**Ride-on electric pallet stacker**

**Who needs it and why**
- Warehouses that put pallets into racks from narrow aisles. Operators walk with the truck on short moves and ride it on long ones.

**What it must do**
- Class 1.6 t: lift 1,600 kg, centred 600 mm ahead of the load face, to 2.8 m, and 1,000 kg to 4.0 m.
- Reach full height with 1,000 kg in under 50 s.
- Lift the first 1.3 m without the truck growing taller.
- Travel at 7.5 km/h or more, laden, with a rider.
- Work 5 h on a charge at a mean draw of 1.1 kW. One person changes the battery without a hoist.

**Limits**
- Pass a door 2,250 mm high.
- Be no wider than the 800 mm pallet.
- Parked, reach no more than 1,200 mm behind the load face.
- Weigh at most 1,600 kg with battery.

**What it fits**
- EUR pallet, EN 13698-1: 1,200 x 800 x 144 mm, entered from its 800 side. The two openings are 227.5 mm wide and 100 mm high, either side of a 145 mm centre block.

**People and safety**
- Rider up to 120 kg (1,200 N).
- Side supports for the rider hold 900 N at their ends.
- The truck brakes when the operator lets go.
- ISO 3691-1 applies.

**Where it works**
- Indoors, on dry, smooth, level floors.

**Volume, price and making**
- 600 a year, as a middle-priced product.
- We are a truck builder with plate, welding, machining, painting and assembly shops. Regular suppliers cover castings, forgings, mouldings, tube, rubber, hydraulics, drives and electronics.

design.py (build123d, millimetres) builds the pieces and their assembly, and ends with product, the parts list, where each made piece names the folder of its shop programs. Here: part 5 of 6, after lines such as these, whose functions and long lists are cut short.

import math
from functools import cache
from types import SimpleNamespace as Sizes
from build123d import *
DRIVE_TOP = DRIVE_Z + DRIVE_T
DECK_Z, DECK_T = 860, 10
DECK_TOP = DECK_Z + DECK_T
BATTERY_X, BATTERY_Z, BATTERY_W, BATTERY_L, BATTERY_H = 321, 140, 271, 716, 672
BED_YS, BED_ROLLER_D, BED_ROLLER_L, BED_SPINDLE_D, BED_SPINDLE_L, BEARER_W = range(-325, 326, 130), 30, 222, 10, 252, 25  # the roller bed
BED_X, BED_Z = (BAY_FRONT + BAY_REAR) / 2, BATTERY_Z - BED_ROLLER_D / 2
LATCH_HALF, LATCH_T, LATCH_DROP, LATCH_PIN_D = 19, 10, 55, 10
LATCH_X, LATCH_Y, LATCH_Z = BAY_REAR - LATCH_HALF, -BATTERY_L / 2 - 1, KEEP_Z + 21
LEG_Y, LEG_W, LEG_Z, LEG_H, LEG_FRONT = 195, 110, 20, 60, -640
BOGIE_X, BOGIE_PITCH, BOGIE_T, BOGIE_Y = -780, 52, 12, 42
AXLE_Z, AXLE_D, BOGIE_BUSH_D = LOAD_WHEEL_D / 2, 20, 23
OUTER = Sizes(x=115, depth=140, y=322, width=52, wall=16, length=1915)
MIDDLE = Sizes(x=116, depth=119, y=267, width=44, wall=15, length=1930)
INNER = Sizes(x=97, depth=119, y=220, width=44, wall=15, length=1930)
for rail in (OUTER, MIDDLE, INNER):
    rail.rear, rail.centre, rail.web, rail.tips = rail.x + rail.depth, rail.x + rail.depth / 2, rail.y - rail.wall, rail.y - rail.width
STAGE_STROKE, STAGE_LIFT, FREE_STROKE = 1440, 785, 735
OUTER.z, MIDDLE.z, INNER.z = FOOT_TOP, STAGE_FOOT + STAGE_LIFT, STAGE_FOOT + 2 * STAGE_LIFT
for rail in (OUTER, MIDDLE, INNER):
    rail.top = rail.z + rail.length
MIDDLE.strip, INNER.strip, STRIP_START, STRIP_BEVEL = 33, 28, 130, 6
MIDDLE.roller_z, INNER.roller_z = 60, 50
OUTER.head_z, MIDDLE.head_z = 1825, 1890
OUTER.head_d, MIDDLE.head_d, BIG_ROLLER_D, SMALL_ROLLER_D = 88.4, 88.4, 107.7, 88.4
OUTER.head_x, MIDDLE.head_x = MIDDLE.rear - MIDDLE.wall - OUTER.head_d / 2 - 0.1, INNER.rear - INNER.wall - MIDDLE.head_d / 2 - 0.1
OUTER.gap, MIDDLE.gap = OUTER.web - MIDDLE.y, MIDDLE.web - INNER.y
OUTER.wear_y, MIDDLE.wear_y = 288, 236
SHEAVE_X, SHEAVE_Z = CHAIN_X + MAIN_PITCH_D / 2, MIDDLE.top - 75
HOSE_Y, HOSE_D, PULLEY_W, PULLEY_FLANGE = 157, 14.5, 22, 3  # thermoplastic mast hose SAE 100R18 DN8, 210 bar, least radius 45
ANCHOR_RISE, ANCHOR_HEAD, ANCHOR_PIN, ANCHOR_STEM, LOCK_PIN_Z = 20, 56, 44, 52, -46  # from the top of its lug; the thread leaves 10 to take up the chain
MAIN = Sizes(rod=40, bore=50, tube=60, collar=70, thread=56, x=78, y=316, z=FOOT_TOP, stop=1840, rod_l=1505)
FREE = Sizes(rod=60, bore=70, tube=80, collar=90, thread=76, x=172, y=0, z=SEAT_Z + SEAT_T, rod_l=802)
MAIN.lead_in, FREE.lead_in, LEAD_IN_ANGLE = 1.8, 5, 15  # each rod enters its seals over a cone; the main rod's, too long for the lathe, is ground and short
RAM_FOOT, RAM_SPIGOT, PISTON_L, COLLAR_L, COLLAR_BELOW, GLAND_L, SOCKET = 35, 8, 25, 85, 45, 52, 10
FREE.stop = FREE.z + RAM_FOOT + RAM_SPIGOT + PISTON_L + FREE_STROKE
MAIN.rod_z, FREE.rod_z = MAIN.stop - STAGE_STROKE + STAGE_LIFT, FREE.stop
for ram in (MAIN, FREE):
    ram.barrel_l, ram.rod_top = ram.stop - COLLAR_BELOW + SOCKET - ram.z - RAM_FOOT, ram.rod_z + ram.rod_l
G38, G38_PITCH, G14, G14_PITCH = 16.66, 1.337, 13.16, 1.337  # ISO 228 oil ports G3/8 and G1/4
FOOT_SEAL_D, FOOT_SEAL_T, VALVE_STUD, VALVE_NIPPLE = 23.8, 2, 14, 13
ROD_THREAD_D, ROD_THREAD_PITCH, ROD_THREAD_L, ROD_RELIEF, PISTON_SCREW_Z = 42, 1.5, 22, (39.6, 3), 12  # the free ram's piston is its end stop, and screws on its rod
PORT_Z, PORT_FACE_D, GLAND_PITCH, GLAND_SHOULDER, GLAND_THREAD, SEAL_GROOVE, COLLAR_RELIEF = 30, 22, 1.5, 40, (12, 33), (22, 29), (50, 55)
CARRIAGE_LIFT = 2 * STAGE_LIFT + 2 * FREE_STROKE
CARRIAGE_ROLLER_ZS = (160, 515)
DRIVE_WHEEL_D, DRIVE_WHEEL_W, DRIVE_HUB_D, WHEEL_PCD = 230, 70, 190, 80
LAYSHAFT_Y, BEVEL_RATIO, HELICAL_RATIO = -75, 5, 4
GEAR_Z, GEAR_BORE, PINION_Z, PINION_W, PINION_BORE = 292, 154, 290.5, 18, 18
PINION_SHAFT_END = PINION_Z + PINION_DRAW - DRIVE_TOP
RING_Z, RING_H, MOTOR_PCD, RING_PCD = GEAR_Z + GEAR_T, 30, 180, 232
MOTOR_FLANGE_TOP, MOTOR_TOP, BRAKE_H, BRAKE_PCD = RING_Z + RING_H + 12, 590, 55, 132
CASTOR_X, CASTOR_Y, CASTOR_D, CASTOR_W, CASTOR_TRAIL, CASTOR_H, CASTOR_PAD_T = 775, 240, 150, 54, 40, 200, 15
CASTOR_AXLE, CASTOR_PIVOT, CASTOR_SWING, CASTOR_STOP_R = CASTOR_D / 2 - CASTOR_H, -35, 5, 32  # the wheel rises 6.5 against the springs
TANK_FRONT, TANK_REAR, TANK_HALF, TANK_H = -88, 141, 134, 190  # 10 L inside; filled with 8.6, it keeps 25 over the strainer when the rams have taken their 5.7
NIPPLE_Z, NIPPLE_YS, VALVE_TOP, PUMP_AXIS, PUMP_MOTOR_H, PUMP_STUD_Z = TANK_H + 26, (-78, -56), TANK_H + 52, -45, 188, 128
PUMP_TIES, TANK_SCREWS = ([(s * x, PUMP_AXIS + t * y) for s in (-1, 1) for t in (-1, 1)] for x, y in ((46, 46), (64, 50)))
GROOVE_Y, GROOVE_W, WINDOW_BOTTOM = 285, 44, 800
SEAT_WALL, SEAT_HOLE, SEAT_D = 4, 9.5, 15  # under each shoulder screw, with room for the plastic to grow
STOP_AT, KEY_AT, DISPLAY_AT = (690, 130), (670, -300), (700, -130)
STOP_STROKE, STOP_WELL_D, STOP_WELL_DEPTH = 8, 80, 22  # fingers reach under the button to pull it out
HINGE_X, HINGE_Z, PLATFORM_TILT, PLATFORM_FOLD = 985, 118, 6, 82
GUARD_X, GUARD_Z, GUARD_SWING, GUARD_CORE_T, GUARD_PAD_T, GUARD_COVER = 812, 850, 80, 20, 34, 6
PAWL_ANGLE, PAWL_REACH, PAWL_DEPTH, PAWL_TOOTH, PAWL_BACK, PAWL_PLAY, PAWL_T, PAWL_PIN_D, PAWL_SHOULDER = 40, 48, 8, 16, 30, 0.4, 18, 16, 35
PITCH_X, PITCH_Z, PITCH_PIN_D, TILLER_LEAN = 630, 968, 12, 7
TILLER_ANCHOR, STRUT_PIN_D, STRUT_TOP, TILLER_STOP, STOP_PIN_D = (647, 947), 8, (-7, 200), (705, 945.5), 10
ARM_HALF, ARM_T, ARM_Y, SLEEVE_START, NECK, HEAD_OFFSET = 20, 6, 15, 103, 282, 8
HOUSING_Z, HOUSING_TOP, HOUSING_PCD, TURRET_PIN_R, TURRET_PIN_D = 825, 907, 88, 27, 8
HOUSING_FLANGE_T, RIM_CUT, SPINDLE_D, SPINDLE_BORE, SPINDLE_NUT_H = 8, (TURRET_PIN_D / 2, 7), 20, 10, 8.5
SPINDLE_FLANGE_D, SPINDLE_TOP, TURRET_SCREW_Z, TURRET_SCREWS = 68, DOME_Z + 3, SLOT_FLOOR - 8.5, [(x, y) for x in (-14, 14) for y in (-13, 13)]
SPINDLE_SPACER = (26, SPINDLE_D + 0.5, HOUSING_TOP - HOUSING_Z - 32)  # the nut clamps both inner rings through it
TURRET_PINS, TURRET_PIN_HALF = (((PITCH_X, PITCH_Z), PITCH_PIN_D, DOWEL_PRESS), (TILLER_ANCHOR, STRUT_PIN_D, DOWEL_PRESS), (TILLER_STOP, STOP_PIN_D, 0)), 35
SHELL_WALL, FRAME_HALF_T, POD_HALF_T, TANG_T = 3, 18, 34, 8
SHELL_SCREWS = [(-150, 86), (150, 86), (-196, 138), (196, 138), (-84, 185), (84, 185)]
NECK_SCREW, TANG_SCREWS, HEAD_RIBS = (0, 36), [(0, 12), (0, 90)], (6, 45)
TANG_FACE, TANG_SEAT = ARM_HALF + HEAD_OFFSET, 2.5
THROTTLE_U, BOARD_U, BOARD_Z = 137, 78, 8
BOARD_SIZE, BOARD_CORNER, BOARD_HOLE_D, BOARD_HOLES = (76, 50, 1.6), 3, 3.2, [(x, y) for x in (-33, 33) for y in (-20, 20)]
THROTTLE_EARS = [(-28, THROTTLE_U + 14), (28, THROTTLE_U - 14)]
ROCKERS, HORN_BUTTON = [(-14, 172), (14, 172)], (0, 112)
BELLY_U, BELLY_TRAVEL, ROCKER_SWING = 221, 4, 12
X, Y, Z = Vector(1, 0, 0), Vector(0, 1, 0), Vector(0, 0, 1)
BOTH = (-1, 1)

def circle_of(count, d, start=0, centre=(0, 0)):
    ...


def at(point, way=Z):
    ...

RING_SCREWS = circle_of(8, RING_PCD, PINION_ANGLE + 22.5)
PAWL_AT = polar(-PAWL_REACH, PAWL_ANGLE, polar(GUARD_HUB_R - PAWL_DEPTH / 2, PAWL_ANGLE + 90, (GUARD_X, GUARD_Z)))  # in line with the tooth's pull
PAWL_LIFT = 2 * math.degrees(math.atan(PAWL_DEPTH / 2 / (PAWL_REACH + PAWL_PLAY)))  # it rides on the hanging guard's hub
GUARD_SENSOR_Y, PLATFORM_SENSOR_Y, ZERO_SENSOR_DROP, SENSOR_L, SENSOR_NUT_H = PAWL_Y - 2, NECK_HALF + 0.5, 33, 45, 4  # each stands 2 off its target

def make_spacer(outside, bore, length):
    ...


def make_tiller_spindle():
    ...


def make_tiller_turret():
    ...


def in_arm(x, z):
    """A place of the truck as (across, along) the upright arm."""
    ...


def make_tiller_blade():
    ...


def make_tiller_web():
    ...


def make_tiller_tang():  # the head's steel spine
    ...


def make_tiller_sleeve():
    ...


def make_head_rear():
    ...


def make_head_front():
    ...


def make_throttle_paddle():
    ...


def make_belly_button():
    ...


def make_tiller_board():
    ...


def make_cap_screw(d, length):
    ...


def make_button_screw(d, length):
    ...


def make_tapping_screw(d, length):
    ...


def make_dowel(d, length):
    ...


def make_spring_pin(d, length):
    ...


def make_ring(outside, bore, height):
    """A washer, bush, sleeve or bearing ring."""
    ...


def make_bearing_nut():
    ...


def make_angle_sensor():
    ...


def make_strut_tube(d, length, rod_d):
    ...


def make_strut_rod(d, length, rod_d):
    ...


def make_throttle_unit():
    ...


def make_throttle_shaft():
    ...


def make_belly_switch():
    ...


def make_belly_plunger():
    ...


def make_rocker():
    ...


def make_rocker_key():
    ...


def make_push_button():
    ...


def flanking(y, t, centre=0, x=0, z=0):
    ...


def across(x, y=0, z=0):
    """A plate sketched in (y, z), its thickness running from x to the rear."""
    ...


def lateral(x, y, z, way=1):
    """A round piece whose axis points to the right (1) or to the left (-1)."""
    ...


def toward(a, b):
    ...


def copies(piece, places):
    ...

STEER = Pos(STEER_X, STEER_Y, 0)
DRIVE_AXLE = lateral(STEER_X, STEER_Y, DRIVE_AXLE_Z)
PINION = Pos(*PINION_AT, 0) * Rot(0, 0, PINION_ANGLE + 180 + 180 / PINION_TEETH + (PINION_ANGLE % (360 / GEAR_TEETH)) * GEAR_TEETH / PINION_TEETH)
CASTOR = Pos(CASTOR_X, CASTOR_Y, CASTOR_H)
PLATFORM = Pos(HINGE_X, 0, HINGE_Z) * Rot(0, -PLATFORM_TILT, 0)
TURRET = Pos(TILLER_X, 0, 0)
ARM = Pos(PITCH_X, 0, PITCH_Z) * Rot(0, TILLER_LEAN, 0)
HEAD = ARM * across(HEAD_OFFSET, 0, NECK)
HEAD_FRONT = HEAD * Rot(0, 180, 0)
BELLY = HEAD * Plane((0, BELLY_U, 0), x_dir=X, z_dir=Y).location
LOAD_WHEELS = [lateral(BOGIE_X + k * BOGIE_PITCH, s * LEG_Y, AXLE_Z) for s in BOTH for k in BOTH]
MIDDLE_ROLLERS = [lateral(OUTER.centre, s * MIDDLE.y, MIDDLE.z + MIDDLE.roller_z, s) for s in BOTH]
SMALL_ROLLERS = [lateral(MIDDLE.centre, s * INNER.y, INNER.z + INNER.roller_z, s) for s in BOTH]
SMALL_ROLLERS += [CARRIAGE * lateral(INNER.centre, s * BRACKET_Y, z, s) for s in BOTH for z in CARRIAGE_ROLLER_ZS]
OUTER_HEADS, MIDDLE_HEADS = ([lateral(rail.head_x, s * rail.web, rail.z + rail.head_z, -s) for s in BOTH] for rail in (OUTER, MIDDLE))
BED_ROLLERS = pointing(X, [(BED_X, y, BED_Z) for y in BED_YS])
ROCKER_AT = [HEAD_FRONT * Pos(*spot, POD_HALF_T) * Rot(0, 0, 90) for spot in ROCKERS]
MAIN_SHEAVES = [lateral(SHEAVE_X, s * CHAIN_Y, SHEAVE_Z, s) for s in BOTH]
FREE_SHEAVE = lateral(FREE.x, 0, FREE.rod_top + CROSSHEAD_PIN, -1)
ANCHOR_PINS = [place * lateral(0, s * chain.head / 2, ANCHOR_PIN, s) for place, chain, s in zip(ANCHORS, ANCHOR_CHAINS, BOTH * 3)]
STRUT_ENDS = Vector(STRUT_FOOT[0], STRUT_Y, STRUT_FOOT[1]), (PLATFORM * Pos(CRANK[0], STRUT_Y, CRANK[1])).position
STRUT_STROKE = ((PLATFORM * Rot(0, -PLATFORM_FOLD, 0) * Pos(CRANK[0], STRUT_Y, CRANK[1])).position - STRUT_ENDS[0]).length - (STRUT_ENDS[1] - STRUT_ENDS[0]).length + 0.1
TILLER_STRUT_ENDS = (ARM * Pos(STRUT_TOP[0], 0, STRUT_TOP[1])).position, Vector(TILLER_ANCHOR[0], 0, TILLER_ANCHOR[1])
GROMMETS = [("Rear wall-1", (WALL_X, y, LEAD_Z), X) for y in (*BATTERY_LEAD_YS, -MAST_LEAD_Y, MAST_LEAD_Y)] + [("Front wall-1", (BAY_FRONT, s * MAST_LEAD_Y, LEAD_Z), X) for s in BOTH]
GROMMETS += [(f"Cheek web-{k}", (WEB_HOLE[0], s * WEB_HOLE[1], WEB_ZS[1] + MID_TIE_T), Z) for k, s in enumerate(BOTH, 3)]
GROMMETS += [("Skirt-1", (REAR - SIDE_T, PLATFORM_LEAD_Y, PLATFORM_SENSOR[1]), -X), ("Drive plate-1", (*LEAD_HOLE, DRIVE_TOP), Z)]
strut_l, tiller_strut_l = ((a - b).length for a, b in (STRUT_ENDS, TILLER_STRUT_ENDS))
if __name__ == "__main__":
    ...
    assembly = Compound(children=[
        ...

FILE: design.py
        *copies(make_ring(27, 20, 12), [TURRET * Pos(0, 0, z) for z in (HOUSING_Z, HOUSING_TOP - 20)]),  # Tiller bearing race
        TURRET * make_tiller_spindle(),  # Tiller spindle-1
        TURRET * Pos(0, 0, HOUSING_Z + 12) * make_spacer(*SPINDLE_SPACER),  # Spindle spacer-1
        TURRET * Pos(0, 0, HOUSING_Z - SPINDLE_NUT_H) * make_bearing_nut(),  # Spindle nut-1
        TURRET * Pos(0, 0, HOUSING_Z) * make_angle_sensor(),  # Steering sensor-1
        TURRET * Pos(0, 0, HOUSING_Z - 30.8) * make_ring(28, 15.97, 11.6),  # Steering sensor rotor-1
        *copies(make_cap_screw(4, 40), [TURRET * at((0, s * 26.5, HOUSING_Z - 33), -Z) for s in BOTH]),  # Sensor screw
        TURRET * make_tiller_turret(),  # Tiller turret-1
        *copies(make_cap_screw(8, 16), [TURRET * Pos(*spot, TURRET_SCREW_Z) for spot in TURRET_SCREWS]),  # Turret screw, thread lock
        TURRET * Pos(-TURRET_PIN_R, 0, HOUSING_TOP - RIM_CUT[1] + 1) * make_spring_pin(TURRET_PIN_D, 24),  # Turret stop pin-1
        lateral(PITCH_X, -TURRET_PIN_HALF, PITCH_Z) * make_dowel(PITCH_PIN_D, 2 * TURRET_PIN_HALF),  # Pitch pin-1
        lateral(TILLER_ANCHOR[0], -TURRET_PIN_HALF, TILLER_ANCHOR[1]) * make_dowel(STRUT_PIN_D, 2 * TURRET_PIN_HALF),  # Tiller anchor pin-1
        lateral(TILLER_STOP[0], -TURRET_PIN_HALF, TILLER_STOP[1]) * make_spring_pin(STOP_PIN_D, 2 * TURRET_PIN_HALF),  # Tiller stop pin-1
        *copies(make_tiller_blade(), [ARM * place for place in flanking(ARM_Y, ARM_T)]),  # Tiller blade
        *copies(make_ring(PITCH_PIN_D + 2.04, PITCH_PIN_D + 0.1, ARM_T), [ARM * place for place in flanking(ARM_Y, ARM_T)]),  # Pitch bush
        ARM * across(-ARM_HALF) * make_tiller_web(),  # Tiller web-1
        HEAD * Pos(0, 0, -TANG_FACE) * make_tiller_tang(),  # Tiller tang-1
        ARM * lateral(STRUT_TOP[0], -20, STRUT_TOP[1]) * make_dowel(STRUT_PIN_D, 40),  # Strut pin-1
        *copies(make_ring(12, 8.2, 9), [ARM * lateral(STRUT_TOP[0], s * 5.9, STRUT_TOP[1], s) for s in BOTH]),  # Strut spacer
        toward(*TILLER_STRUT_ENDS) * make_strut_tube(15, 115, 6),  # Tiller gas spring-1
        toward(*TILLER_STRUT_ENDS[::-1]) * make_strut_rod(15, tiller_strut_l - 98, 6),  # Tiller gas spring rod-1
        ARM * make_tiller_sleeve(),  # Tiller sleeve-1
        HEAD * make_head_rear(),  # Head rear shell-1
        HEAD_FRONT * make_head_front(),  # Head front shell-1
        *copies(make_tapping_screw(4.2, 13), [HEAD * Pos(*spot, 3) for spot in (*SHELL_SCREWS, NECK_SCREW)]),  # Shell screw
        *copies(make_button_screw(6, 10), [HEAD_FRONT * Pos(*spot, TANG_FACE + TANG_SEAT) for spot in TANG_SCREWS]),  # Tang screw, thread lock
        HEAD * Pos(0, BOARD_U, BOARD_Z) * Rot(0, 180, 0) * make_tiller_board(),  # Tiller board-1
        *copies(make_tapping_screw(2.9, 9.5), [HEAD * at((x, BOARD_U + u, BOARD_Z - BOARD_SIZE[2]), -Z) for x, u in BOARD_HOLES] + [HEAD * at((*spot, BOARD_Z - 3), -Z) for spot in THROTTLE_EARS]),  # Board screw
        HEAD * Pos(0, THROTTLE_U, 0) * make_throttle_unit(),  # Throttle sensor-1
        HEAD * Pos(0, THROTTLE_U, 0) * make_throttle_shaft(),  # Throttle shaft-1
        *copies(make_throttle_paddle(), [HEAD * Plane((s * 67, THROTTLE_U, 0), x_dir=s * Y, z_dir=s * X).location for s in BOTH]),  # Throttle paddle
        BELLY * make_belly_switch(),  # Belly switch-1
        BELLY * make_belly_plunger(),  # Belly plunger-1
        BELLY * make_belly_button(),  # Belly button-1
        *copies(make_rocker(), ROCKER_AT),  # Lift rocker
        *copies(make_rocker_key(), ROCKER_AT),  # Lift rocker key
        HEAD_FRONT * Pos(*HORN_BUTTON, POD_HALF_T) * make_push_button(),  # Horn button-1
    ])

    GREY, GREEN, BLACK = "#3b3f3c paint", "#0a9468 plastic", "#262a28 plastic"
    S355, S235, C45, ALLOY, FREE_CUTTING = "structural steel S355", "mild steel S235", "steel C45", "alloy steel 42CrMo4", "free-cutting steel 11SMnPb30"

    def made(material, finish, *names, **more):
        return {name: {"folder": name.lower().replace(" ", "_"), "material": material, "finish": finish, **more} for name in names}

    def standard(size, *names):
        return {name: {"bought": size} for name in names}

    def unit(what, finish, material="steel", threads={}, **grams):
        """The parts of one bought unit, each with its mass."""
        parts = {name.replace("_", " "): g for name, g in grams.items()}
        return {name: {"bought": what, "finish": finish[k] if isinstance(finish, list) else finish, "material": material, "grams": g, **({"threads": threads[name]} if name in threads else {})} for k, (name, g) in enumerate(parts.items())}

    def spring_pin(d, length, **grams):
        return unit(f"heavy coiled pin ISO 8748 {d} x {length}", "blackened steel", **grams)

    def thread(male, d, pitch, z0, z1, spots=((0, 0),)):
        return [{"male": male, "d": d, "pitch": pitch, "from": [*spot, z0], "to": [*spot, z1]} for spot in spots]

    def each(name, *numbers):
        """Copies by name: 1 to n, or those listed."""
        return [f"{name}-{k}" for k in (range(1, numbers[0] + 1) if len(numbers) == 1 else numbers)]

    def one(*names):
        return [name if name[-1].isdigit() else f"{name}-1" for name in names]

    def join(kind, these, those):
        """Each of these with its share of those."""
        count = max(len(these), len(those))
        return [[these[k * len(these) // count], those[k * len(those) // count], kind] for k in range(count)]

    def put(way, travel, *names):
        return {"put": [c for name in names for c in (name if isinstance(name, list) else [name] if name[0] == "@" else one(name))], "from": list(way), "travel": travel}

    def put_by(path, *names):
        return {"put": put(Z, 0, *names)["put"], "path": [list(move) for move in path]}

    def sideways(travel, names, way=1):
        """The first half from the left and the second from the right; from between them if way is -1."""
        return [put(-way * Y, travel, names[: len(names) // 2]), put(way * Y, travel, names[len(names) // 2 :])]

    def group(name, *steps):
        return {"group": name, "steps": [{"put": steps[0]}, *steps[1:]]}

    def hinge(name, on, point, axis, span=None, **more):
        return {"name": name, "type": "hinge", "on": on, "moves": more.pop("moves", name), "at": list(point.position if isinstance(point, Location) else point), "axis": list(axis), **({"range": span} if span else {}), **more}

    def slide(name, on, moves, point, axis, span, **more):
        return {**hinge(name, on, point, axis, span, moves=moves, **more), "type": "slide"}

    def way_of(place, way):
        return ((place * Pos(way)).position - place.position).normalized()

    SIDES, SPRUNG_CASTOR = ("left", "right"), "sprung swivel castor 150 x 54, polyurethane, on two die springs 25 x 89 of 99 N/mm"
    outer_rails, middle_rails, inner_rails = ([f"{side} {stage} rail-1" for side in ("Left", "Right")] for stage in ("outer", "middle", "inner"))
    rod_brackets = one("Left rod bracket", "Right rod bracket")
    head_u, head_rear = way_of(HEAD, Y), way_of(HEAD, Z)
    stop_across, stop_along = in_arm(*TILLER_STOP)
    pitch_range = round(math.degrees(math.atan2(stop_across, stop_along) - math.asin((ARM_HALF + STOP_PIN_D / 2) / math.hypot(stop_across, stop_along))) - 0.05, 1)
    strut_way, tiller_strut_way = ((b - a).normalized() for a, b in (STRUT_ENDS, TILLER_STRUT_ENDS))

    pieces = {
        **made(S355, GREY, "Leg", "Leg cheek", "Foot plate", "Mast cheek", "Cheek web", "Drive plate", "Castor post", "Castor pad", "Guard plate", "Guard boss", "Hinge lug", "Strut lug", "Skirt", "Steering stop",
               "Platform stop", "Stop pad", "Battery keep", "Latch lug", "Fork nose", "Nose plate", "Heel plate", "Heel bar",
               "Left outer rail", "Right outer rail", "Top tie", "Top tie rib", "Top tie side", "Mid tie", "Anchor bracket", "Anchor hanger", "Ram clamp",
               "Left middle rail", "Right middle rail", "Middle track", "Middle foot tie", "Head tie", "Outer ear", "Inner ear", "Left rod bracket", "Right rod bracket",
               "Left inner rail", "Right inner rail", "Inner track", "Inner foot tie", "Inner mid tie", "Inner top tie", "Ram seat", "Seat gusset", "Inner chain lug",
               "Carriage frame", "Frame edge", "Roller bracket", "Carriage lug", "Fork", "Fork rib", "Main ram foot", "Main barrel", "Free ram foot", "Free barrel",
               "Barrel lug", "Lug gusset", "Barrel saddle", "Crosshead base", "Crosshead cheek", "Bogie plate", "Tiller blade", "Tiller web", "Tiller tang"),
        **made("structural steel S690QL", GREY, "Guard arm"),
        **made(S235, GREY, "Leg nose", "Front wall", "Battery floor", "Rear wall", "Side panel", "Deck", "Hood tab", "Lid ledge", "Battery lid", "Roller bearer", "Pawl seat"),
        **made(S235, "#6f7472 paint", "Accessory rail"),
        **made(S235, "zinc steel", "Oil pipe", "Switch plate", "Clamp cap", "Head roller shim"),
        **made(S355, "zinc steel", "Battery latch"),
        **made(S355, "steel", "Roller stub", "Load wheel hub"),
        **made(S355, GREY, "Main collar", threads=thread(False, MAIN.thread, GLAND_PITCH, COLLAR_L - 4, COLLAR_RELIEF[1])),

        **made(S355, GREY, "Free collar", threads=thread(False, FREE.thread, GLAND_PITCH, COLLAR_L - 4, COLLAR_RELIEF[1])),
        **made("ductile iron", "blackened steel", "Main gland", threads=thread(True, MAIN.thread, GLAND_PITCH, *GLAND_THREAD)),
        **made("ductile iron", "blackened steel", "Free gland", threads=thread(True, FREE.thread, GLAND_PITCH, *GLAND_THREAD)),
        **made("hardened shaft steel", "chrome", "Main rod"),
        **made("hardened shaft steel", "chrome", "Free rod", threads=thread(True, ROD_THREAD_D, ROD_THREAD_PITCH, -ROD_THREAD_L, -ROD_RELIEF[1])),
        **made("phosphor bronze", "bronze", "Main piston"),
        **made("phosphor bronze", "bronze", "Free piston", threads=thread(False, ROD_THREAD_D, ROD_THREAD_PITCH, PISTON_L, 0)),
        **made(C45, "blackened steel", "Main sheave", "Free sheave", "Steering gear", "Steering pinion"),
        **made(ALLOY, "zinc steel", "Main sheave pin", "Free sheave pin", "Tiller spindle", "Guard pawl"),
        **made(ALLOY, "blackened steel", "Bogie pin", "Wheel axle"),
        **made(FREE_CUTTING, "zinc steel", "Sheave spacer", "Wheel spacer", "Spindle spacer"),
        **made("acetal (POM)", "black plastic", "Hose pulley"),
        **made("TPU", "#c99a45 plastic", "Load tyre"),
        **made("aluminium 6061-T6", "aluminium", "Electrical panel", "Tiller housing", "Capacity plate"),
        **made("aluminium 6061-T6", "#202322 paint", "Tiller turret"),
        **made("ABS", GREEN, "Hood", "Sill cover", "Top cover"),
        **made("ABS", BLACK, "Shield plate"),
        **made("PC", "clear", "Mast screen", "Document desk"),
        **made("cast iron", GREY, "Platform"),
        **made("rubber NR", "#3a403c rubber", "Platform mat"),
        **made("foam", "#2e302f plastic", "Guard pad"),
        **made("phenolic laminate", "brown plastic", "Friction washer"),
        **made("PA6-GF30", "#2f3833 plastic", "Tiller sleeve", "Head rear shell", "Head front shell"),
        **made("PA6-GF30", BLACK, "Throttle paddle"),
        **made("PA6", "#f0cf3c plastic", "Belly button"),
        **made("FR4", "green", "Tiller board"),

        **standard("ISO4017 M12x25", "Wheel bolt, thread lock"), **standard("ISO4017 M10x25", "Castor bolt, thread lock"), **standard("ISO4017 M10x20", "Pin bolt, thread lock"),
        **standard("ISO4762 M12x30", "Rod screw, thread lock"), **standard("ISO4762 M12x65", "Rod head screw, thread lock"), **standard("ISO4762 M8x70", "Motor screw"),
        **standard("ISO4762 M8x45", "Slewing screw", "Rail screw"), **standard("ISO4762 M6x70", "Brake screw", "Screen screw"),
        **standard("ISO4762 M6x35", "Junction screw", "Clamp screw, thread lock"), **standard("ISO4762 M6x20", "Steering motor screw", "Pump unit screw"), **standard("ISO4762 M6x16", "Housing screw", "Pinion screw, thread lock"),
        **standard("ISO4762 M5x20", "Disconnect screw"), **standard("ISO4762 M5x12", "Unit screw", "Plug screw"), **standard("ISO4762 M4x40", "Sensor screw"),
        **standard("ISO4762 M4x60", "Switch plate screw"), **standard("ISO4762 M4x16", "Switch screw"), **standard("ISO4762 M4x12", "Encoder screw"), **standard("ISO7380 M8x20", "Saddle screw", "Pump screw, thread lock"),
        **standard("ISO7380 M6x16", "Panel screw"), **standard("ISO7380 M6x40", "Desk screw"), **standard("ISO4762 M8x16", "Turret screw, thread lock"), **standard("ISO4026 M6x12", "Hinge set screw, thread lock", "Piston set screw, thread lock"),
        **standard("ISO7380 M8x12", "Accessory screw, thread lock"), **standard("TAPPING 4.2x13", "Shell screw"), **standard("ISO7380 M6x10", "Tang screw, thread lock", "Blanking screw, thread lock"), **standard("TAPPING 2.9x9.5", "Board screw"),
        **standard("ISO7040 M6", "Desk nut"), **standard("ISO4032 M16", "Anchor nut"), **standard("ISO4035 M16", "Anchor lock nut"),
        **standard("ISO2338 20x45", "Hinge pin"), **standard("ISO2338 12x70", "Pitch pin"), **standard("ISO2338 8x70", "Tiller anchor pin"), **standard("ISO2338 8x40", "Strut pin"),
        **standard("BEARING 6204", "Wheel bearing", "Wheel bearing race"), **standard("BEARING 6004", "Tiller bearing", "Tiller bearing race"),
        **standard(f"ORING {MAIN.thread - 2}x3", "Main O-ring"), **standard(f"ORING {FREE.thread - 2}x3", "Free O-ring"),

        **spring_pin(5, 40, Axle_lock_pin=4), **spring_pin(6, 24, Head_roller_pin=4), **spring_pin(8, 24, Turret_stop_pin=6), **spring_pin(8, 65, Chain_keeper=17),
        **spring_pin(10, 50, Guard_stop_pin=20), **spring_pin(10, 70, Tiller_stop_pin=28), **spring_pin(10, 30, Latch_pin=12), **spring_pin(4, 24, Anchor_lock_pin=2),
        **unit("hardened, headed clevis pin 6 x 32 for leaf chain LH1044", "blackened steel", Anchor_pin=8), **unit("hardened, headed clevis pin 8 x 40 for leaf chain LH1244", "blackened steel", Free_anchor_pin=19),
        **unit("split pin ISO 1234 1.6 x 16", "zinc steel", Split_pin=0.2),
        **unit("fitted bolt M20x40 with a 21 k6 shank, 10.9", "blackened steel", threads={"Roller bolt, thread lock": thread(True, 20, 2.5, -22, -40)}, **{"Roller bolt, thread lock": 170}),
        **unit("combined mast roller 107.7", "steel", Large_roller_hub=330, Large_roller=1700),
        **unit("combined mast roller 88.4", "steel", Guide_roller_hub=260, Guide_roller=800),
        **unit("combined mast roller 88.4 with M20 hub", "steel", threads={"Outer head roller hub": thread(False, 20, 2.5, 8, 26)}, Outer_head_roller_hub=500, Outer_head_roller=1030),
        **unit("combined mast roller 88.4, narrow, with M20 hub", "steel", threads={"Middle head roller hub": thread(False, 20, 2.5, 8, 26)}, Middle_head_roller_hub=370, Middle_head_roller=800),
        **unit("sealed cylindrical roller bearing SL04 5005, 25 x 47 x 30", "steel", Sheave_bearing=140, Sheave_bearing_race=100),
        **unit("anchor bolt M16 for leaf chain LH1044", "blackened steel", threads={"Chain anchor": thread(True, 16, 2, ANCHOR_RISE - 2, -ANCHOR_STEM)}, Chain_anchor=205),
        **unit("anchor bolt M16, 10.9, for leaf chain LH1244", "blackened steel", threads={"Free chain anchor": thread(True, 16, 2, ANCHOR_RISE - 2, -ANCHOR_STEM)}, Free_chain_anchor=260),
        **unit("brass-tipped set screw M12x20, thread lock", "brass", threads={"Wear screw": thread(True, 12, 1.75, 0, -16)}, Wear_screw=15),
        **unit("polyurethane stop buffer 25 x 20, 130 N/mm, with M8 stud", "black rubber", "rubber", {"Buffer": thread(True, 8, 1.25, 0, -8)}, Buffer=20),
        **unit("polyurethane stop buffer 40 x 25, 350 N/mm, with M8 stud", "black rubber", "rubber", {"Mast buffer": thread(True, 8, 1.25, 0, -8)}, Mast_buffer=55),
        **unit("switch magnet 36 with M6 stud", "#c8381e plastic", threads={"Height magnet": thread(True, 6, 1, 0, -8)}, Height_magnet=50),
        **unit("rod seal 40 x 48 x 6.3, NBR", "black rubber", "rubber NBR", Main_rod_seal=4), **unit("rod wiper 40 x 48 x 7, NBR", "black rubber", "rubber NBR", Main_wiper=4),
        **unit("rod seal 60 x 68 x 6.3, NBR", "black rubber", "rubber NBR", Free_rod_seal=5), **unit("rod wiper 60 x 68 x 7, NBR", "black rubber", "rubber NBR", Free_wiper=5),
        **unit("banjo hose-burst valve G3/8, 250 bar", "zinc steel", threads={"Burst valve": thread(True, G38, G38_PITCH, -FOOT_SEAL_T, -VALVE_STUD)}, Burst_valve=230),
        **unit("self-centring bonded seal G3/8, steel ring with NBR lip, 400 bar", "zinc steel", Foot_seal=3),
        **unit("banjo hose-burst valve G1/4, 250 bar, with 12L cutting ring outlet, short stud and captive seals", "zinc steel", threads={"Pipe elbow": thread(True, G14, G14_PITCH, 0, -7)}, Pipe_elbow=110),
        **unit("short bleed plug G1/4 with captive seal", "zinc steel", threads={"Bleed plug": thread(True, G14, G14_PITCH, 0, -7)}, Bleed_plug=25),
        **unit("pipe to hose junction block 12L", "zinc steel", Hose_junction=400),
        **unit("shim ring DIN 988 25 x 35 x 1.5", "steel", Pulley_shim=6), **unit("shim rings DIN 988 25 x 35, set of 3.8", "steel", Sheave_shim=14), **unit("shim rings DIN 988 35 x 45, set of 1.5", "steel", Roller_shim=7),
        **unit("shim rings DIN 988 20 x 28, set of 1.5", "steel", Hinge_shim=3.5), **unit("washer DIN 9021 M10", "zinc steel", Pin_washer=12),
        **unit("washer 6.4 x 25 x 1.5", "zinc steel", Pinion_washer=5), **unit("washer DIN 9021 M6", "zinc steel", Large_washer=3), **unit("washer 21.5 x 44 x 3", "zinc steel", Guard_washer=27),
        **unit("spacer sleeve 4.3 x 10 x 50", "zinc steel", Switch_spacer=25), **unit("spacer sleeve 6.4 x 15 x 48", "zinc steel", Screen_spacer=54),
        **unit("spacer sleeve 8.4 x 16 x 6", "zinc steel", Rail_spacer=7), **unit("nylon spacer sleeve 8.2 x 12 x 9", "white plastic", "PA6", Strut_spacer=1),
        **unit("push-in cable grommet 20/12, EPDM", "black rubber", "rubber EPDM", Grommet=3),
        **unit("ribbed plug for tube 25 x 3", "black plastic", "HDPE", Rail_plug=3),
        **unit("disc spring DIN 2093 A 40 x 20.4 x 2.25", "blackened steel", "spring steel", Disc_spring=16),
        **unit("fitted bolt DIN 609 M20x85, 10.9", "blackened steel", threads={"Guard bolt": thread(True, 20, 2.5, -55, -85)}, Guard_bolt=290),
        **unit("self-locking nut ISO 7040 M20, class 10", "zinc steel", threads={"Guard nut": thread(False, 20, 2.5, 0, 22.8)}, Guard_nut=75),
        **unit("shoulder screw ISO 7379 8 x 12, M6", "blackened steel", threads={"Strut screw": thread(True, 6, 1, -12, -23)}, Strut_screw=13),
        **unit("shoulder screw ISO 7379 16 x 35, M12", "blackened steel", threads={"Pawl screw, thread lock": thread(True, 12, 1.75, -PAWL_SHOULDER, -PAWL_SHOULDER - 18)}, **{"Pawl screw, thread lock": 105}),
        **unit("compression spring 1 x 10 x 40, 1.4 N/mm", "steel", "spring steel", Pawl_spring=2),
        **unit("conveyor roller 30 x 222 on a 10 spindle, 80 kg, ball bearings", "zinc steel", Bed_spindle=160, Bed_roller=320),
        **unit("flat head shoulder screw DIN 923 M6 x 4", "blackened steel", threads={"Cover screw": thread(True, 6, 1, -SEAT_WALL, -SEAT_WALL - 9)}, Cover_screw=6),
        **unit("self-locking bearing nut GUK M20x1", "steel", threads={"Spindle nut": thread(False, 20, 1, 0, SPINDLE_NUT_H)}, Spindle_nut=25),
        **unit("flanged plain bush 20 x 23 x 12", "bronze", "bronze", Hinge_bush=15), **unit("plain bush 12 x 14 x 6", "bronze", "bronze", Pitch_bush=2), **unit("self-lubricating plain bush 20 x 23 x 10", "bronze", "bronze", Bogie_bush=9),
        **unit("helical bevel wheel gearbox 20:1, oil filled, taper roller output", ["#55595c paint", "steel", "steel", "steel"], threads={"Gearbox housing": thread(False, 8, 1.25, GEAR_Z, GEAR_Z - 18, circle_of(6, MOTOR_PCD)), "Gearbox output": thread(False, 12, 1.75, -6, -21, circle_of(5, WHEEL_PCD))},
               Gearbox_housing=15000, Gearbox_output=3000, Gearbox_layshaft=2300, Gearbox_pinion=100),
        **unit("sealed four-point slewing bearing 154 x 255 x 33", "steel", threads={"Slewing outer ring": thread(False, 8, 1.25, RING_H + 3, 3, RING_SCREWS)}, Slewing_inner_ring=3300, Slewing_outer_ring=4100),
        **unit("AC induction motor 24 V 2.2 kW at 2000 rpm, 26 N m peak, field weakening to 4000 rpm, with temperature sensor", ["aluminium", "steel"], threads={"Traction stator": thread(False, 6, 1, MOTOR_TOP, MOTOR_TOP - 18, circle_of(3, BRAKE_PCD, 30))}, Traction_stator=17000, Traction_rotor=9000),
        **unit("spring-applied brake 24 V 30 W, 32 N m", ["blackened steel", "steel"], threads={"Traction brake": thread(False, 4, 0.7, BRAKE_H, BRAKE_H - 12, [(-34, 0), (34, 0)])}, Traction_brake=4700, Brake_disc=500),
        **unit("quadrature encoder, 64 pulses", "black plastic", "PA6", Traction_encoder=90, Encoder_disc=20),
        **unit("planetary gear motor 24 V 300 W, 3000 rpm, 40:1, with encoder and a long bearing neck for 4 kN", ["black paint", "steel"], threads={"Steering motor shaft": thread(False, 6, 1, PINION_SHAFT_END, PINION_SHAFT_END + 18)}, Steering_motor=4600, Steering_motor_shaft=350),
        **unit("drive wheel 230 x 70, polyurethane on iron", "steel", "cast iron", Drive_wheel_hub=5000), **unit("drive wheel 230 x 70, polyurethane on iron", "#c99a45 plastic", "TPU", Drive_tyre=1100),
        **unit(SPRUNG_CASTOR, ["zinc steel", "zinc steel", "zinc steel", "#c99a45 plastic"], Castor_plate=2100, Castor_fork=2000, Castor_arm=700, Castor_wheel=2600), **unit(SPRUNG_CASTOR, "#b3241c paint", "spring steel", Castor_spring=110),
        **unit("oil tank 10 L with breather cap, filled", "#55595c paint", threads={"Oil tank": thread(False, 6, 1, TANK_H, TANK_H - 12, TANK_SCREWS)}, Oil_tank=14500),
        **unit("gear pump 4 cm3, 200 bar, on a block with check, relief, flow and 24 V lowering valves", "aluminium", "aluminium", {"Valve block": thread(False, 6, 1, VALVE_TOP, VALVE_TOP - 16, PUMP_TIES)}, Valve_block=4000),
        **unit("DC pump motor 24 V 3.2 kW S3 10%", "black paint", Pump_motor=13000),
        **unit("combined AC traction and DC pump controller 24 V, 250 A and 270 A, battery current limited to 300 A, CAN", "black plastic", "aluminium", Combi_controller=3200),
        **unit("steering controller 24 V 45 A, CAN", "black plastic", "aluminium", Steering_controller=700),
        **unit("line contactor 24 V 350 A", "black plastic", "PBT-GF30 V0", Line_contactor=900), **unit("main fuse 250 A in its holder", "white plastic", "PBT-GF30 V0", Main_fuse=160),
        **unit("fuse box 60 A, 10 A, 1.5 A", "black plastic", "PBT-GF30 V0", Fuse_box=170), **unit("horn 24 V 20 W", "black paint", Horn=200),
        **unit("lead traction battery 24 V 300 Ah, 12 cells in a steel tray", ["#343a40 paint", "black plastic"], Battery_tray=45000, Battery_cells=215000),
        **unit("battery plug and socket 320 A", "black plastic", "PA6", Battery_plug=700),
        **unit("latching push-pull emergency stop disconnect switch 24 V 350 A", ["black plastic", "#c0281e plastic"], "PBT-GF30 V0", {"Emergency disconnect": thread(False, 5, 0.8, 0, -12, [(-32, 0), (32, 0)])}, Emergency_disconnect=450, Emergency_stop_button=30),
        **unit("snap-in key switch 24 V 15 A", "black plastic", "PA6", Key_switch=30), **unit("snap-in CAN display 52, 24 V", "black plastic", "PA6", Display=80),
        **unit("inductive proximity switch M12, flush, 4 mm, 24 V PNP", "nickel", "brass", {"Proximity switch": thread(True, 12, 1, 0, SENSOR_L)}, Proximity_switch=25),
        **unit("thin lock nut M12x1", "nickel", "brass", {"Sensor nut": thread(False, 12, 1, 0, SENSOR_NUT_H)}, Sensor_nut=4),
        **unit("bistable reed switch 30 x 14 x 12, 24 V", "black plastic", "PA6", Height_switch=10), **unit("inductive proximity switch 30 x 14 x 12, end face, 4 mm, 24 V PNP", "black plastic", "PA6", Block_switch=10),
        **unit("inductive proximity switch 26 x 12 x 20, end face, 3 mm, 24 V PNP, normally open", "black plastic", "PA6", Tiller_switch=10),
        **unit("dual hollow-shaft angle encoder 5 V", "black plastic", "PA6", Steering_sensor=50, Steering_sensor_rotor=8),
        **unit("damped gas spring 8/22, 550 N", ["black paint", "chrome"], Platform_gas_spring=260, Platform_gas_spring_rod=90),
        **unit("gas spring 6/15, 400 N", ["black paint", "chrome"], Tiller_gas_spring=70, Tiller_gas_spring_rod=35),
        **unit("dual-channel Hall throttle 3.3 V, opposed outputs 0.3 to 3 V, with centring spring and knurled, flatted shaft ends", ["black plastic", "steel"], Throttle_sensor=30, Throttle_shaft=70),
        **unit("sealed snap-in push button 12, 24 V", "black plastic", "PA6", Horn_button=5),
        **unit("sealed hold-to-run rocker switch 19 x 12.7, momentary with return spring, 24 V", "black plastic", "PA6", Lift_rocker=4, Lift_rocker_key=1),
        **unit("sprung changeover plunger switch 24 V with a ribbed plunger end", "black plastic", "PA6", Belly_switch=15, Belly_plunger=3),
        "Pallet": {"bought": "EUR pallet 1200 x 800", "finish": "pine", "material": "pine", "grams": 22000, "prop": True},
        "Carton": {"bought": "carton 500 x 400 x 338", "finish": "#e4e4e8 paint", "material": "card", "grams": 5000, "prop": True},
    }

    rollers = {
        **{f"outer head roller {k + 1}": ("chassis", f"Outer head roller-{k + 1}", place) for k, place in enumerate(OUTER_HEADS)},
        **{f"middle head roller {k + 1}": ("middle stage", f"Middle head roller-{k + 1}", place) for k, place in enumerate(MIDDLE_HEADS)},
        **{f"middle foot roller {k + 1}": ("middle stage", f"Large roller-{k + 1}", place) for k, place in enumerate(MIDDLE_ROLLERS)},
        **{f"guide roller {k + 1}": ("inner stage" if k < 2 else "carriage", f"Guide roller-{k + 1}", place) for k, place in enumerate(SMALL_ROLLERS)},
    }

    def anchor_and_pin(k):
        return (f"Chain anchor-{k}", f"Anchor pin-{k}") if k <= 4 else (f"Free chain anchor-{k - 4}", f"Free anchor pin-{k - 4}")

    def anchors(*numbers):
        return [c for k in numbers for c in (*anchor_and_pin(k), f"Anchor nut-{k}", f"Anchor lock nut-{k}", f"Anchor lock pin-{k}", f"Split pin-{k}")]

    bodies = {
        "chassis": one("Foot plate"),
        "middle stage": [*middle_rails, *rod_brackets, *one("Middle foot tie", "Head tie", "Height magnet", "Blanking screw, thread lock"), *(c for name in ("Wear screw", "Roller bolt, thread lock", "Head roller shim", "Head roller pin") for c in each(name, 3, 4)),
                         *(c for name in ("Middle track", "Outer ear", "Inner ear", "Roller stub", "Roller shim", "Large roller hub", "Middle head roller hub", "Main rod", "Main piston", "Rod screw, thread lock", "Rod head screw, thread lock",
                                          "Sheave bearing race", "Sheave spacer", "Pulley shim", "Main sheave pin", "Pin washer", "Pin bolt, thread lock") for c in each(name, 2))],
        "inner stage": [*inner_rails, *one("Inner foot tie", "Inner mid tie", "Inner top tie", "Ram seat", "Free ram foot", "Free barrel", "Free collar", "Free gland", "Free rod seal", "Free wiper", "Free O-ring",
                                           "Foot seal-3", "Burst valve-3", "Bleed plug-2", "Barrel lug", "Barrel saddle", "Block switch-1"), *anchors(3, 4, 5), *each("Roller stub", 3, 4), *each("Roller shim", 3, 4), *each("Switch screw", 3, 4),
                        *(c for name in ("Inner track", "Seat gusset", "Lug gusset", "Inner chain lug", "Guide roller hub", "Saddle screw", "Buffer") for c in each(name, 2))],
        "free ram": [*one("Free rod", "Free piston", "Piston set screw, thread lock", "Rod screw, thread lock-3", "Crosshead base", "Sheave bearing race-3", "Free sheave pin", "Pin washer-3", "Pin bolt, thread lock-3", "Chain keeper"),
                     *each("Crosshead cheek", 2), *each("Sheave shim", 2)],
        "carriage": [*one("Carriage frame", "Carriage lug", "Pallet"), *each("Frame edge", 2), *each("Roller bracket", 2), *each("Fork", 2), *each("Fork rib", 4), *each("Roller stub", 5, 6, 7, 8),
                     *each("Fork nose", 2), *each("Nose plate", 2), *each("Heel plate", 4), *each("Heel bar", 2), *each("Roller shim", 5, 6, 7, 8), *each("Guide roller hub", 3, 4, 5, 6), *anchors(6), *each("Carton", 8)],
        **{name: [ring_copy] for name, (on, ring_copy, place) in rollers.items()},
        **{f"{side} sheave": one(f"Main sheave-{k}", f"Sheave bearing-{k}") for k, side in enumerate(SIDES, 1)},
        **{f"{side} hose pulley": one(f"Hose pulley-{k}") for k, side in enumerate(SIDES, 1)},
        "free sheave": one("Free sheave", "Sheave bearing-3"),
        **{f"{side} bogie": [f"Bogie pin-{k + 1}", *(f"{name}-{k * n + i + 1}" for name, n in (("Bogie plate", 2), ("Wheel axle", 2), ("Axle lock pin", 6), ("Wheel spacer", 4), ("Wheel bearing race", 4)) for i in range(n))] for k, side in enumerate(SIDES)},
        **{f"load wheel {k}": [f"Load wheel hub-{k}", f"Load tyre-{k}", *each("Wheel bearing", 2 * k - 1, 2 * k)] for k in range(1, 5)},
        "drive unit": [*one("Gearbox housing", "Steering gear", "Slewing inner ring", "Traction stator", "Traction brake", "Traction encoder"), *each("Motor screw", 6), *each("Brake screw", 3), *each("Encoder screw", 2)],
        "drive wheel": [*one("Gearbox output", "Drive wheel hub", "Drive tyre"), *each("Wheel bolt, thread lock", 5)],
        "layshaft": one("Gearbox layshaft"),
        "traction rotor": one("Traction rotor", "Gearbox pinion", "Brake disc", "Encoder disc"),
        "steering pinion": one("Steering pinion", "Steering motor shaft", "Pinion washer", "Pinion screw, thread lock"),
        "castor fork": [*one("Castor fork"), *each("Castor spring", 2)],
        "castor arm": one("Castor arm"),
        "battery": one("Battery tray", "Battery cells"),
        "battery latch": one("Battery latch"),
        **{f"bed roller {k}": [f"Bed roller-{k}"] for k in range(1, len(BED_YS) + 1)},
        "emergency stop": one("Emergency stop button"),
        **{f"{side} pawl": [f"Guard pawl-{k}"] for k, side in enumerate(SIDES, 1)},
        **{f"{name} rocker": [f"Lift rocker key-{k}"] for k, name in enumerate(("raise", "lower"), 1)},
        "castor wheel": one("Castor wheel"),
        "platform": [*one("Platform", "Platform mat", "Strut screw-2"), *each("Hinge pin", 2), *each("Hinge set screw, thread lock", 2)],
        "platform strut": one("Platform gas spring"),
        "platform strut rod": one("Platform gas spring rod"),
        **{f"{side} guard": one(f"Guard arm-{k}", f"Guard pad-{k}") for k, side in enumerate(SIDES, 1)},
        "turret": [*one("Tiller spindle", "Spindle spacer", "Spindle nut", "Steering sensor rotor", "Tiller turret", "Turret stop pin", "Pitch pin", "Tiller anchor pin", "Tiller stop pin", "Tiller switch"),
                   *each("Turret screw, thread lock", 4), *each("Tiller bearing race", 2), *each("Switch screw", 5, 6)],
        "tiller": [*one("Tiller web", "Tiller tang", "Strut pin", "Tiller sleeve", "Head rear shell", "Head front shell", "Tiller board", "Throttle sensor", "Belly switch", "Horn button"),
                   *(c for name in ("Tiller blade", "Pitch bush", "Strut spacer", "Tang screw, thread lock", "Lift rocker") for c in each(name, 2)), *each("Shell screw", 7), *each("Board screw", 6)],
        "tiller strut": one("Tiller gas spring"),
        "tiller strut rod": one("Tiller gas spring rod"),
        "throttle": [*one("Throttle shaft"), *each("Throttle paddle", 2)],
        "belly button": one("Belly plunger", "Belly button"),
    }

    joints = [
        hinge("steering", "chassis", STEER * Pos(0, 0, RING_Z), Z, [-90, 90], moves="drive unit"),
        hinge("traction", "drive unit", DRIVE_AXLE, -Y, moves="drive wheel"),
        hinge("layshaft", "drive unit", STEER * Pos(0, LAYSHAFT_Y, 220), Z),
        hinge("traction rotor", "drive unit", STEER * Pos(0, 0, 470), Z),
        hinge("steering pinion", "chassis", PINION * Pos(0, 0, DRIVE_TOP), Z),
        hinge("castor swivel", "chassis", CASTOR * Pos(0, 0, -22), Z, moves="castor fork"),
        hinge("castor arm", "castor fork", CASTOR * Pos(CASTOR_PIVOT, 0, CASTOR_AXLE), -Y, [0, CASTOR_SWING]),
        hinge("castor wheel", "castor arm", (CASTOR_X + CASTOR_TRAIL, CASTOR_Y, CASTOR_D / 2), -Y),
        # The bogies rock to follow an uneven floor, which is all that bounds them
        *(hinge(f"{side} bogie", "chassis", (BOGIE_X, s * LEG_Y, AXLE_Z), Y, [-5, 5], holds_by="load") for s, side in zip(BOTH, SIDES)),
        *(hinge(f"load wheel {k + 1}", f"{SIDES[k // 2]} bogie", place, -Y) for k, place in enumerate(LOAD_WHEELS)),
        slide("main lift", "chassis", "middle stage", (OUTER.centre, 0, MIDDLE.z), Z, [-STAGE_LIFT, STAGE_STROKE - STAGE_LIFT]),
        slide("inner stage", "middle stage", "inner stage", (MIDDLE.centre, 0, INNER.z), Z, [-STAGE_LIFT, STAGE_STROKE - STAGE_LIFT]),
        slide("free lift", "inner stage", "free ram", (FREE.x, 0, FREE.stop), Z, [-FREE_STROKE, 0]),
        slide("carriage", "inner stage", "carriage", (INNER.centre, 0, CARRIAGE_LIFT + CARRIAGE_ROLLER_ZS[0]), Z, [-2 * FREE_STROKE, 0]),
        *(hinge(name, on, place * Pos(0, 0, 17), Y) for name, (on, ring_copy, place) in rollers.items()),
        *(hinge(f"{side} sheave", "middle stage", place, Y) for side, place in zip(SIDES, MAIN_SHEAVES)),
        *(hinge(f"{side} hose pulley", "middle stage", (SHEAVE_X, s * HOSE_Y, SHEAVE_Z), Y) for s, side in zip(BOTH, SIDES)),
        hinge("free sheave", "free ram", FREE_SHEAVE, Y),
        # The empty platform lies on its buffers by its weight (37 N m against the gas spring's 24), and a rider presses it level onto its stops
        hinge("platform", "chassis", PLATFORM, -Y, [-PLATFORM_TILT, PLATFORM_FOLD], holds_by="hand"),
        hinge("platform strut", "chassis", STRUT_ENDS[0], Y, [-10, 10]),
        slide("platform strut rod", "platform strut", "platform strut rod", STRUT_ENDS[0] + 200 * strut_way, strut_way, [-8, round(STRUT_STROKE, 2)]),
        *(hinge(f"{side} guard", "chassis", (GUARD_X, s * GROOVE_Y, GUARD_Z), -Y, [0, GUARD_SWING], holds_by=[f"Friction washer-{2 * k}", f"Guard arm-{k}"]) for k, (s, side) in enumerate(zip(BOTH, SIDES), 1)),
        *(hinge(f"{side} pawl", "chassis", (PAWL_AT[0], s * GROOVE_Y, PAWL_AT[1]), -Y, [-round(PAWL_LIFT, 2), 0]) for s, side in zip(BOTH, SIDES)),
        hinge("battery latch", "chassis", (LATCH_X, LATCH_Y - LATCH_T / 2, LATCH_Z), Y, [0, 90], holds_by="hand"),
        # The battery rolls out to the left once it is unplugged
        slide("battery", "chassis", "battery", (BED_X, 0, BATTERY_Z), -Y, [0, BATTERY_L], after={"battery latch": 90}, comes_out=True, holds_by=one("Battery latch", "Battery tray")),
        *(hinge(f"bed roller {k}", "chassis", place, X) for k, place in enumerate(BED_ROLLERS, 1)),
        slide("emergency stop", "chassis", "emergency stop", (*STOP_AT, DECK_Z), Z, [-STOP_STROKE, 0], holds_by=one("Emergency disconnect", "Emergency stop button")),
        *(hinge(f"{name} rocker", "tiller", place, way_of(place, Y), [0, ROCKER_SWING], holds_by="hand") for name, place in zip(("raise", "lower"), ROCKER_AT)),
        hinge("tiller swing", "chassis", TURRET * Pos(0, 0, DECK_TOP), Z, [-90, 90], moves="turret", holds_by="hand"),
        hinge("tiller pitch", "turret", ARM, Y, [0, pitch_range], moves="tiller", holds_by="hand"),
        hinge("tiller strut", "tiller", TILLER_STRUT_ENDS[0], Y, [-10, 10]),
        slide("tiller strut rod", "tiller strut", "tiller strut rod", TILLER_STRUT_ENDS[0] + 100 * tiller_strut_way, tiller_strut_way, [-40, 3]),
        hinge("throttle", "tiller", HEAD * Pos(0, THROTTLE_U, 0), Y, [-30, 30], holds_by="hand"),
        slide("belly button", "tiller", "belly button", BELLY, head_u, [-BELLY_TRAVEL, 0], holds_by="hand"),
    ]

    joins = [
        *join("weld", each("Leg", 2), each("Leg cheek", 4)), *join("weld", each("Leg nose", 2), each("Leg cheek", 4)),
        *(j for name in ("Foot plate", "Rear wall") for j in join("weld", one(name), each("Leg", 2))),
        *join("weld", one("Foot plate"), [*outer_rails, *each("Mast cheek", 2), *each("Stop pad", 2), "Front wall-1"]),
        *join("weld", outer_rails * 2, each("Cheek web", 4)), *join("weld", each("Mast cheek", 2) * 2, each("Cheek web", 4)),
        *(j for name in ("Top tie side", "Anchor bracket", "Ram clamp") for j in join("weld", outer_rails, each(name, 2))),
        *join("weld", one("Top tie"), each("Top tie side", 2) + each("Anchor hanger", 2) + one("Top tie rib")), *join("weld", each("Anchor bracket", 2), each("Anchor hanger", 2)),
        *(j for name in ("Mid tie", "Front wall", "Skirt") for j in join("weld", one(name), each("Mast cheek", 2))),
        *join("weld", one("Battery floor"), one("Front wall", "Rear wall", "Skirt")),
        *join("weld", one("Rear wall"), [*each("Side panel", 2), *each("Guard plate", 2), *one("Skirt", "Drive plate", "Deck", "Strut lug", "Lid ledge-2")]),
        *join("weld", one("Front wall"), one("Lid ledge")), *join("weld", one("Drive plate"), [*each("Side panel", 2), *each("Steering stop", 2), "Castor post-1"]), *join("weld", one("Castor post"), one("Castor pad")),
        *join("weld", one("Skirt"), each("Side panel", 2) + each("Hinge lug", 2)), *join("weld", one("Deck"), each("Guard plate", 2)), *(j for name in ("Hood tab", "Guard boss") for j in join("weld", each("Guard plate", 2), each(name, 2))),
        *join("weld", one("Battery floor"), each("Roller bearer", 2)), *join("weld", one("Front wall", "Rear wall"), each("Battery keep", 4)), *join("weld", one("Rear wall"), each("Latch lug", 2)),
        *join("weld", one("Side panel"), one("Latch lug")), *join("weld", one("Skirt"), each("Platform stop", 2)), *join("weld", each("Guard plate", 2), each("Pawl seat", 2)),
        *(j for name in ("Middle track", "Outer ear", "Roller stub") for j in join("weld", middle_rails, each(name, 2))), *join("weld", middle_rails, rod_brackets),
        *join("weld", one("Middle foot tie"), middle_rails), *join("weld", one("Head tie"), each("Outer ear", 2) + each("Inner ear", 2)),
        *(j for names in (each("Inner track", 2), each("Inner chain lug", 2), each("Roller stub", 3, 4), one("Inner foot tie"), one("Inner mid tie"), one("Inner top tie")) for j in join("weld", inner_rails, names)),
        *join("weld", one("Inner foot tie"), ["Ram seat-1", *each("Seat gusset", 2)]), *join("weld", one("Ram seat"), each("Seat gusset", 2)),
        *join("weld", one("Carriage frame"), [*each("Frame edge", 2), *each("Roller bracket", 2), *each("Fork", 2), *each("Fork rib", 4), "Carriage lug-1"]),
        *join("weld", each("Fork", 2), each("Fork rib", 4)), *join("weld", each("Roller bracket", 2), each("Roller stub", 5, 6, 7, 8)),
        *(j for names in (one("Carriage frame"), each("Fork", 2), each("Fork rib", 4), each("Heel bar", 2)) for j in join("weld", names, each("Heel plate", 4))),
        *(j for names in (one("Carriage frame"), each("Roller bracket", 2)) for j in join("weld", names, each("Heel bar", 2))),
        *(j for a, b in (("Fork", "Fork nose"), ("Fork", "Nose plate"), ("Fork nose", "Nose plate")) for j in join("weld", each(a, 2), each(b, 2))),
        *(j for names in (outer_rails + middle_rails, each("Outer head roller hub", 2) + each("Middle head roller hub", 2)) for j in join("press", names, each("Head roller pin", 4))),
        *join("press", each("Crosshead cheek", 2), one("Chain keeper")), *join("press", each("Leg cheek", 4), each("Bogie bush", 4)),
        *([anchor_and_pin(k)[0], pin, "press"] for k in range(1, 7) for pin in (anchor_and_pin(k)[1], f"Anchor lock pin-{k}")),
        *join("press", each("Roller stub", 8), each("Large roller hub", 2) + each("Guide roller hub", 6)),
        *(j for name in ("Main ram foot", "Main collar") for j in join("weld", each("Main barrel", 2), each(name, 2))),
        *join("weld", one("Free barrel"), one("Free ram foot", "Free collar", "Barrel lug", "Barrel saddle")), *join("weld", one("Crosshead base"), each("Crosshead cheek", 2)),
        *(j for name in ("Free barrel", "Barrel lug", "Barrel saddle") for j in join("weld", one(name), each("Lug gusset", 2))),
        *(j for seal in ("wiper", "O-ring") for j in join("press", each("Main gland", 2) + one("Free gland"), each(f"Main {seal}", 2) + one(f"Free {seal}"))),
        *join("crimp", one("Oil pipe"), one("Pipe elbow", "Hose junction")),  # cutting rings under union nuts
        *join("press", each("Main sheave", 2) + one("Free sheave"), each("Sheave bearing", 3)),
        *join("overmould", each("Load tyre", 4) + each("Guard pad", 2), each("Load wheel hub", 4) + each("Guard arm", 2)),
        *join("press", each("Load wheel hub", 4), each("Wheel bearing", 8)),
        *join("press", each("Bogie plate", 1, 2) * 3 + each("Bogie plate", 3, 4) * 3, each("Axle lock pin", 12)),
        *join("press", [*each("Wheel axle", 1, 2), "Bogie pin-1", *each("Wheel axle", 3, 4), "Bogie pin-2"], each("Axle lock pin", 12)),
        # The encoder disc and the steering sensor's rotor come with clamp rings
        *join("press", one("Traction rotor"), one("Gearbox pinion", "Encoder disc")),
        *join("press", each("Latch lug", 2), one("Latch pin")), *(j for k in (1, 2) for j in join("rests", each("Bed spindle", len(BED_YS)), [f"Roller bearer-{k}"])),
        *join("snap", one("Key switch", "Display"), one("Top cover")), *join("glue", one("Shield plate", "Platform mat", "Capacity plate"), one("Hood", "Platform", "Mast screen")),
        *join("press", each("Hinge lug", 2), each("Hinge bush", 2)), *(j for name in ("Guard plate", "Guard boss") for j in join("press", each(name, 2), each("Guard stop pin", 2))),
        *join("press", one("Tiller housing"), each("Tiller bearing", 2)), *join("press", one("Tiller spindle"), one("Tiller bearing race-2", "Steering sensor rotor", "Turret stop pin")),
        *join("press", one("Tiller turret"), one("Turret stop pin", "Pitch pin", "Tiller anchor pin", "Tiller stop pin")),
        *(j for name in ("Tiller web", "Tiller tang") for j in join("weld", one(name), each("Tiller blade", 2))),
        *join("press", each("Tiller blade", 2), each("Pitch bush", 2)), *join("press", each("Tiller blade", 2), one("Strut pin")),
        *join("press", one("Throttle shaft"), each("Throttle paddle", 2)), *join("press", one("Belly plunger"), one("Belly button")),
        *join("press", one("Head front shell"), each("Lift rocker", 2)), *join("snap", one("Horn button"), one("Head front shell")),  # the rockers hold by their own side clips
        *join("press", one("Accessory rail"), each("Rail plug", 2)), *join("press", [host for host, spot, way in GROMMETS], each("Grommet", len(GROMMETS))),
        *join("rests", one("Battery lid"), each("Lid ledge", 2)),
        *join("rests", one("Pallet"), each("Fork", 2)), *join("rests", each("Carton", 4), one("Pallet")), *join("rests", each("Carton", 5, 6, 7, 8), each("Carton", 4)),
    ]

    def ram_group(name, size, k, piston_screw, *welded):
        part = lambda what: f"{size} {what}-{k}"
        return [group(f"{name} rod", [part("rod")], put(-Z, 40, part("piston")), piston_screw),
                group(f"{name} gland", [part("gland")], put(Z, 60, part("rod seal")), put(Z, 20, part("wiper")), put(-Z, 60, part("O-ring"))),
                group(name, [part("barrel")], put(-Z, 30, part("ram foot")), put(Z, 30, part("collar")), *(put(X, 60, c) for c in welded), put(Z, 900, f"@{name} rod"), put(Z, 1000, f"@{name} gland"))]

    def valve_steps(k):
        return [group(f"valve {k}", [f"Burst valve-{k}"], put(Z, 20, f"Foot seal-{k}")), put(-Z, 30, f"@valve {k}")]

    def anchor_steps(*numbers):
        return [*(group(f"anchor {k}", [anchor_and_pin(k)[0]], put(way_of(ANCHOR_PINS[k - 1], Z), 50, anchor_and_pin(k)[1]), {"put": [f"Split pin-{k}"], "in_place": "opened"}, put(-Z, 60, f"Anchor lock nut-{k}")) for k in numbers),
                put(Z, 60, *(f"@anchor {k}" for k in numbers)), put(-Z, 32, [f"Anchor nut-{k}" for k in numbers]), put(X, 25, [f"Anchor lock pin-{k}" for k in numbers])]

    def roller_steps(name, left, right, first_shim=0):
        return [put(s * Y, 40, names) for s, numbers in zip(BOTH, (left, right)) for k in numbers for names in ([f"Roller shim-{first_shim + k}"], [f"{name} hub-{k}", f"{name}-{k}"])]

    def head_roller_steps(name, travel, *numbers):
        return [put(Z, travel, each("Head roller shim", *numbers)), *(put(Z, travel, f"{name} hub-{k}", f"{name}-{k}") for k in (1, 2)),
                *sideways(50, each("Head roller pin", *numbers)), *sideways(50, each("Roller bolt, thread lock", *numbers)), put(X, 30, each("Wear screw", *numbers))]

    def bogie_steps(k):
        wheels = (2 * k - 1, 2 * k)
        pins = [6 * k - 5 + i for i in range(6)]
        return [*(step for w in wheels for step in (
                    group(f"tyred wheel {w}", [f"Load wheel hub-{w}"], put(Y, 80, f"Load tyre-{w}")),
                    group(f"wheel {w}", [f"@tyred wheel {w}"], *(put(s * Y, 20, f"Wheel bearing-{b}", f"Wheel bearing race-{b}") for s, b in zip(BOTH, (2 * w - 1, 2 * w))), put(Y, 110, f"Wheel axle-{w}"), *sideways(25, each("Wheel spacer", 2 * w - 1, 2 * w))))),
                group(f"bogie {k}", [f"Bogie plate-{2 * k - 1}"], put(Y, 20, *(f"@wheel {w}" for w in wheels)), put(Y, 20, f"Bogie plate-{2 * k}"), put(Z, 50, each("Axle lock pin", *pins[:4]))),
                put(Z, 90, f"@bogie {k}"), put((2 * k - 3) * Y, 140, f"Bogie pin-{k}"), put(Z, 70, each("Axle lock pin", *pins[4:]))]

    def sheave_steps(k, s):
        return [group(f"sheave {k}", [f"Main sheave-{k}"], put(Y, 35, f"Sheave bearing-{k}", f"Sheave bearing race-{k}")), put(Z, 140, f"@sheave {k}"), put(Z, 100, f"Sheave spacer-{k}"),
                put(s * Y, 130, f"Main sheave pin-{k}"), *(put(-s * Y, 35, f"{name}-{k}") for name in ("Pulley shim", "Hose pulley", "Pin washer", "Pin bolt, thread lock"))]

    def guard_steps(k, s):
        return [group(f"guard {k}", [f"Guard arm-{k}"], put(Y, 40, f"Guard pad-{k}")), put(X, 200, f"@guard {k}"),
                *(put(Z, 70, c) for c in (f"Friction washer-{2 * k - 1}", f"Friction washer-{2 * k}", f"Guard washer-{k}", f"Disc spring-{k}", f"Guard nut-{k}")),
                put_by([-s * 90 * Y, 70 * Z], f"Guard bolt-{k}"), put(Z, 80, f"Pawl spring-{k}"), put(Z, 80, f"Guard pawl-{k}"), put_by([s * 56 * Y, 70 * Z], f"Pawl screw, thread lock-{k}")]

    order = [
        # The chassis and outer mast are welded and coated
        {"put": each("Leg", 2)}, put(Z, 70, each("Leg cheek", 4)), put(-X, 20, each("Leg nose", 2)), put(Z, 30, "Foot plate"), put(Z, 30, each("Stop pad", 2)), put(Z, 30, outer_rails),
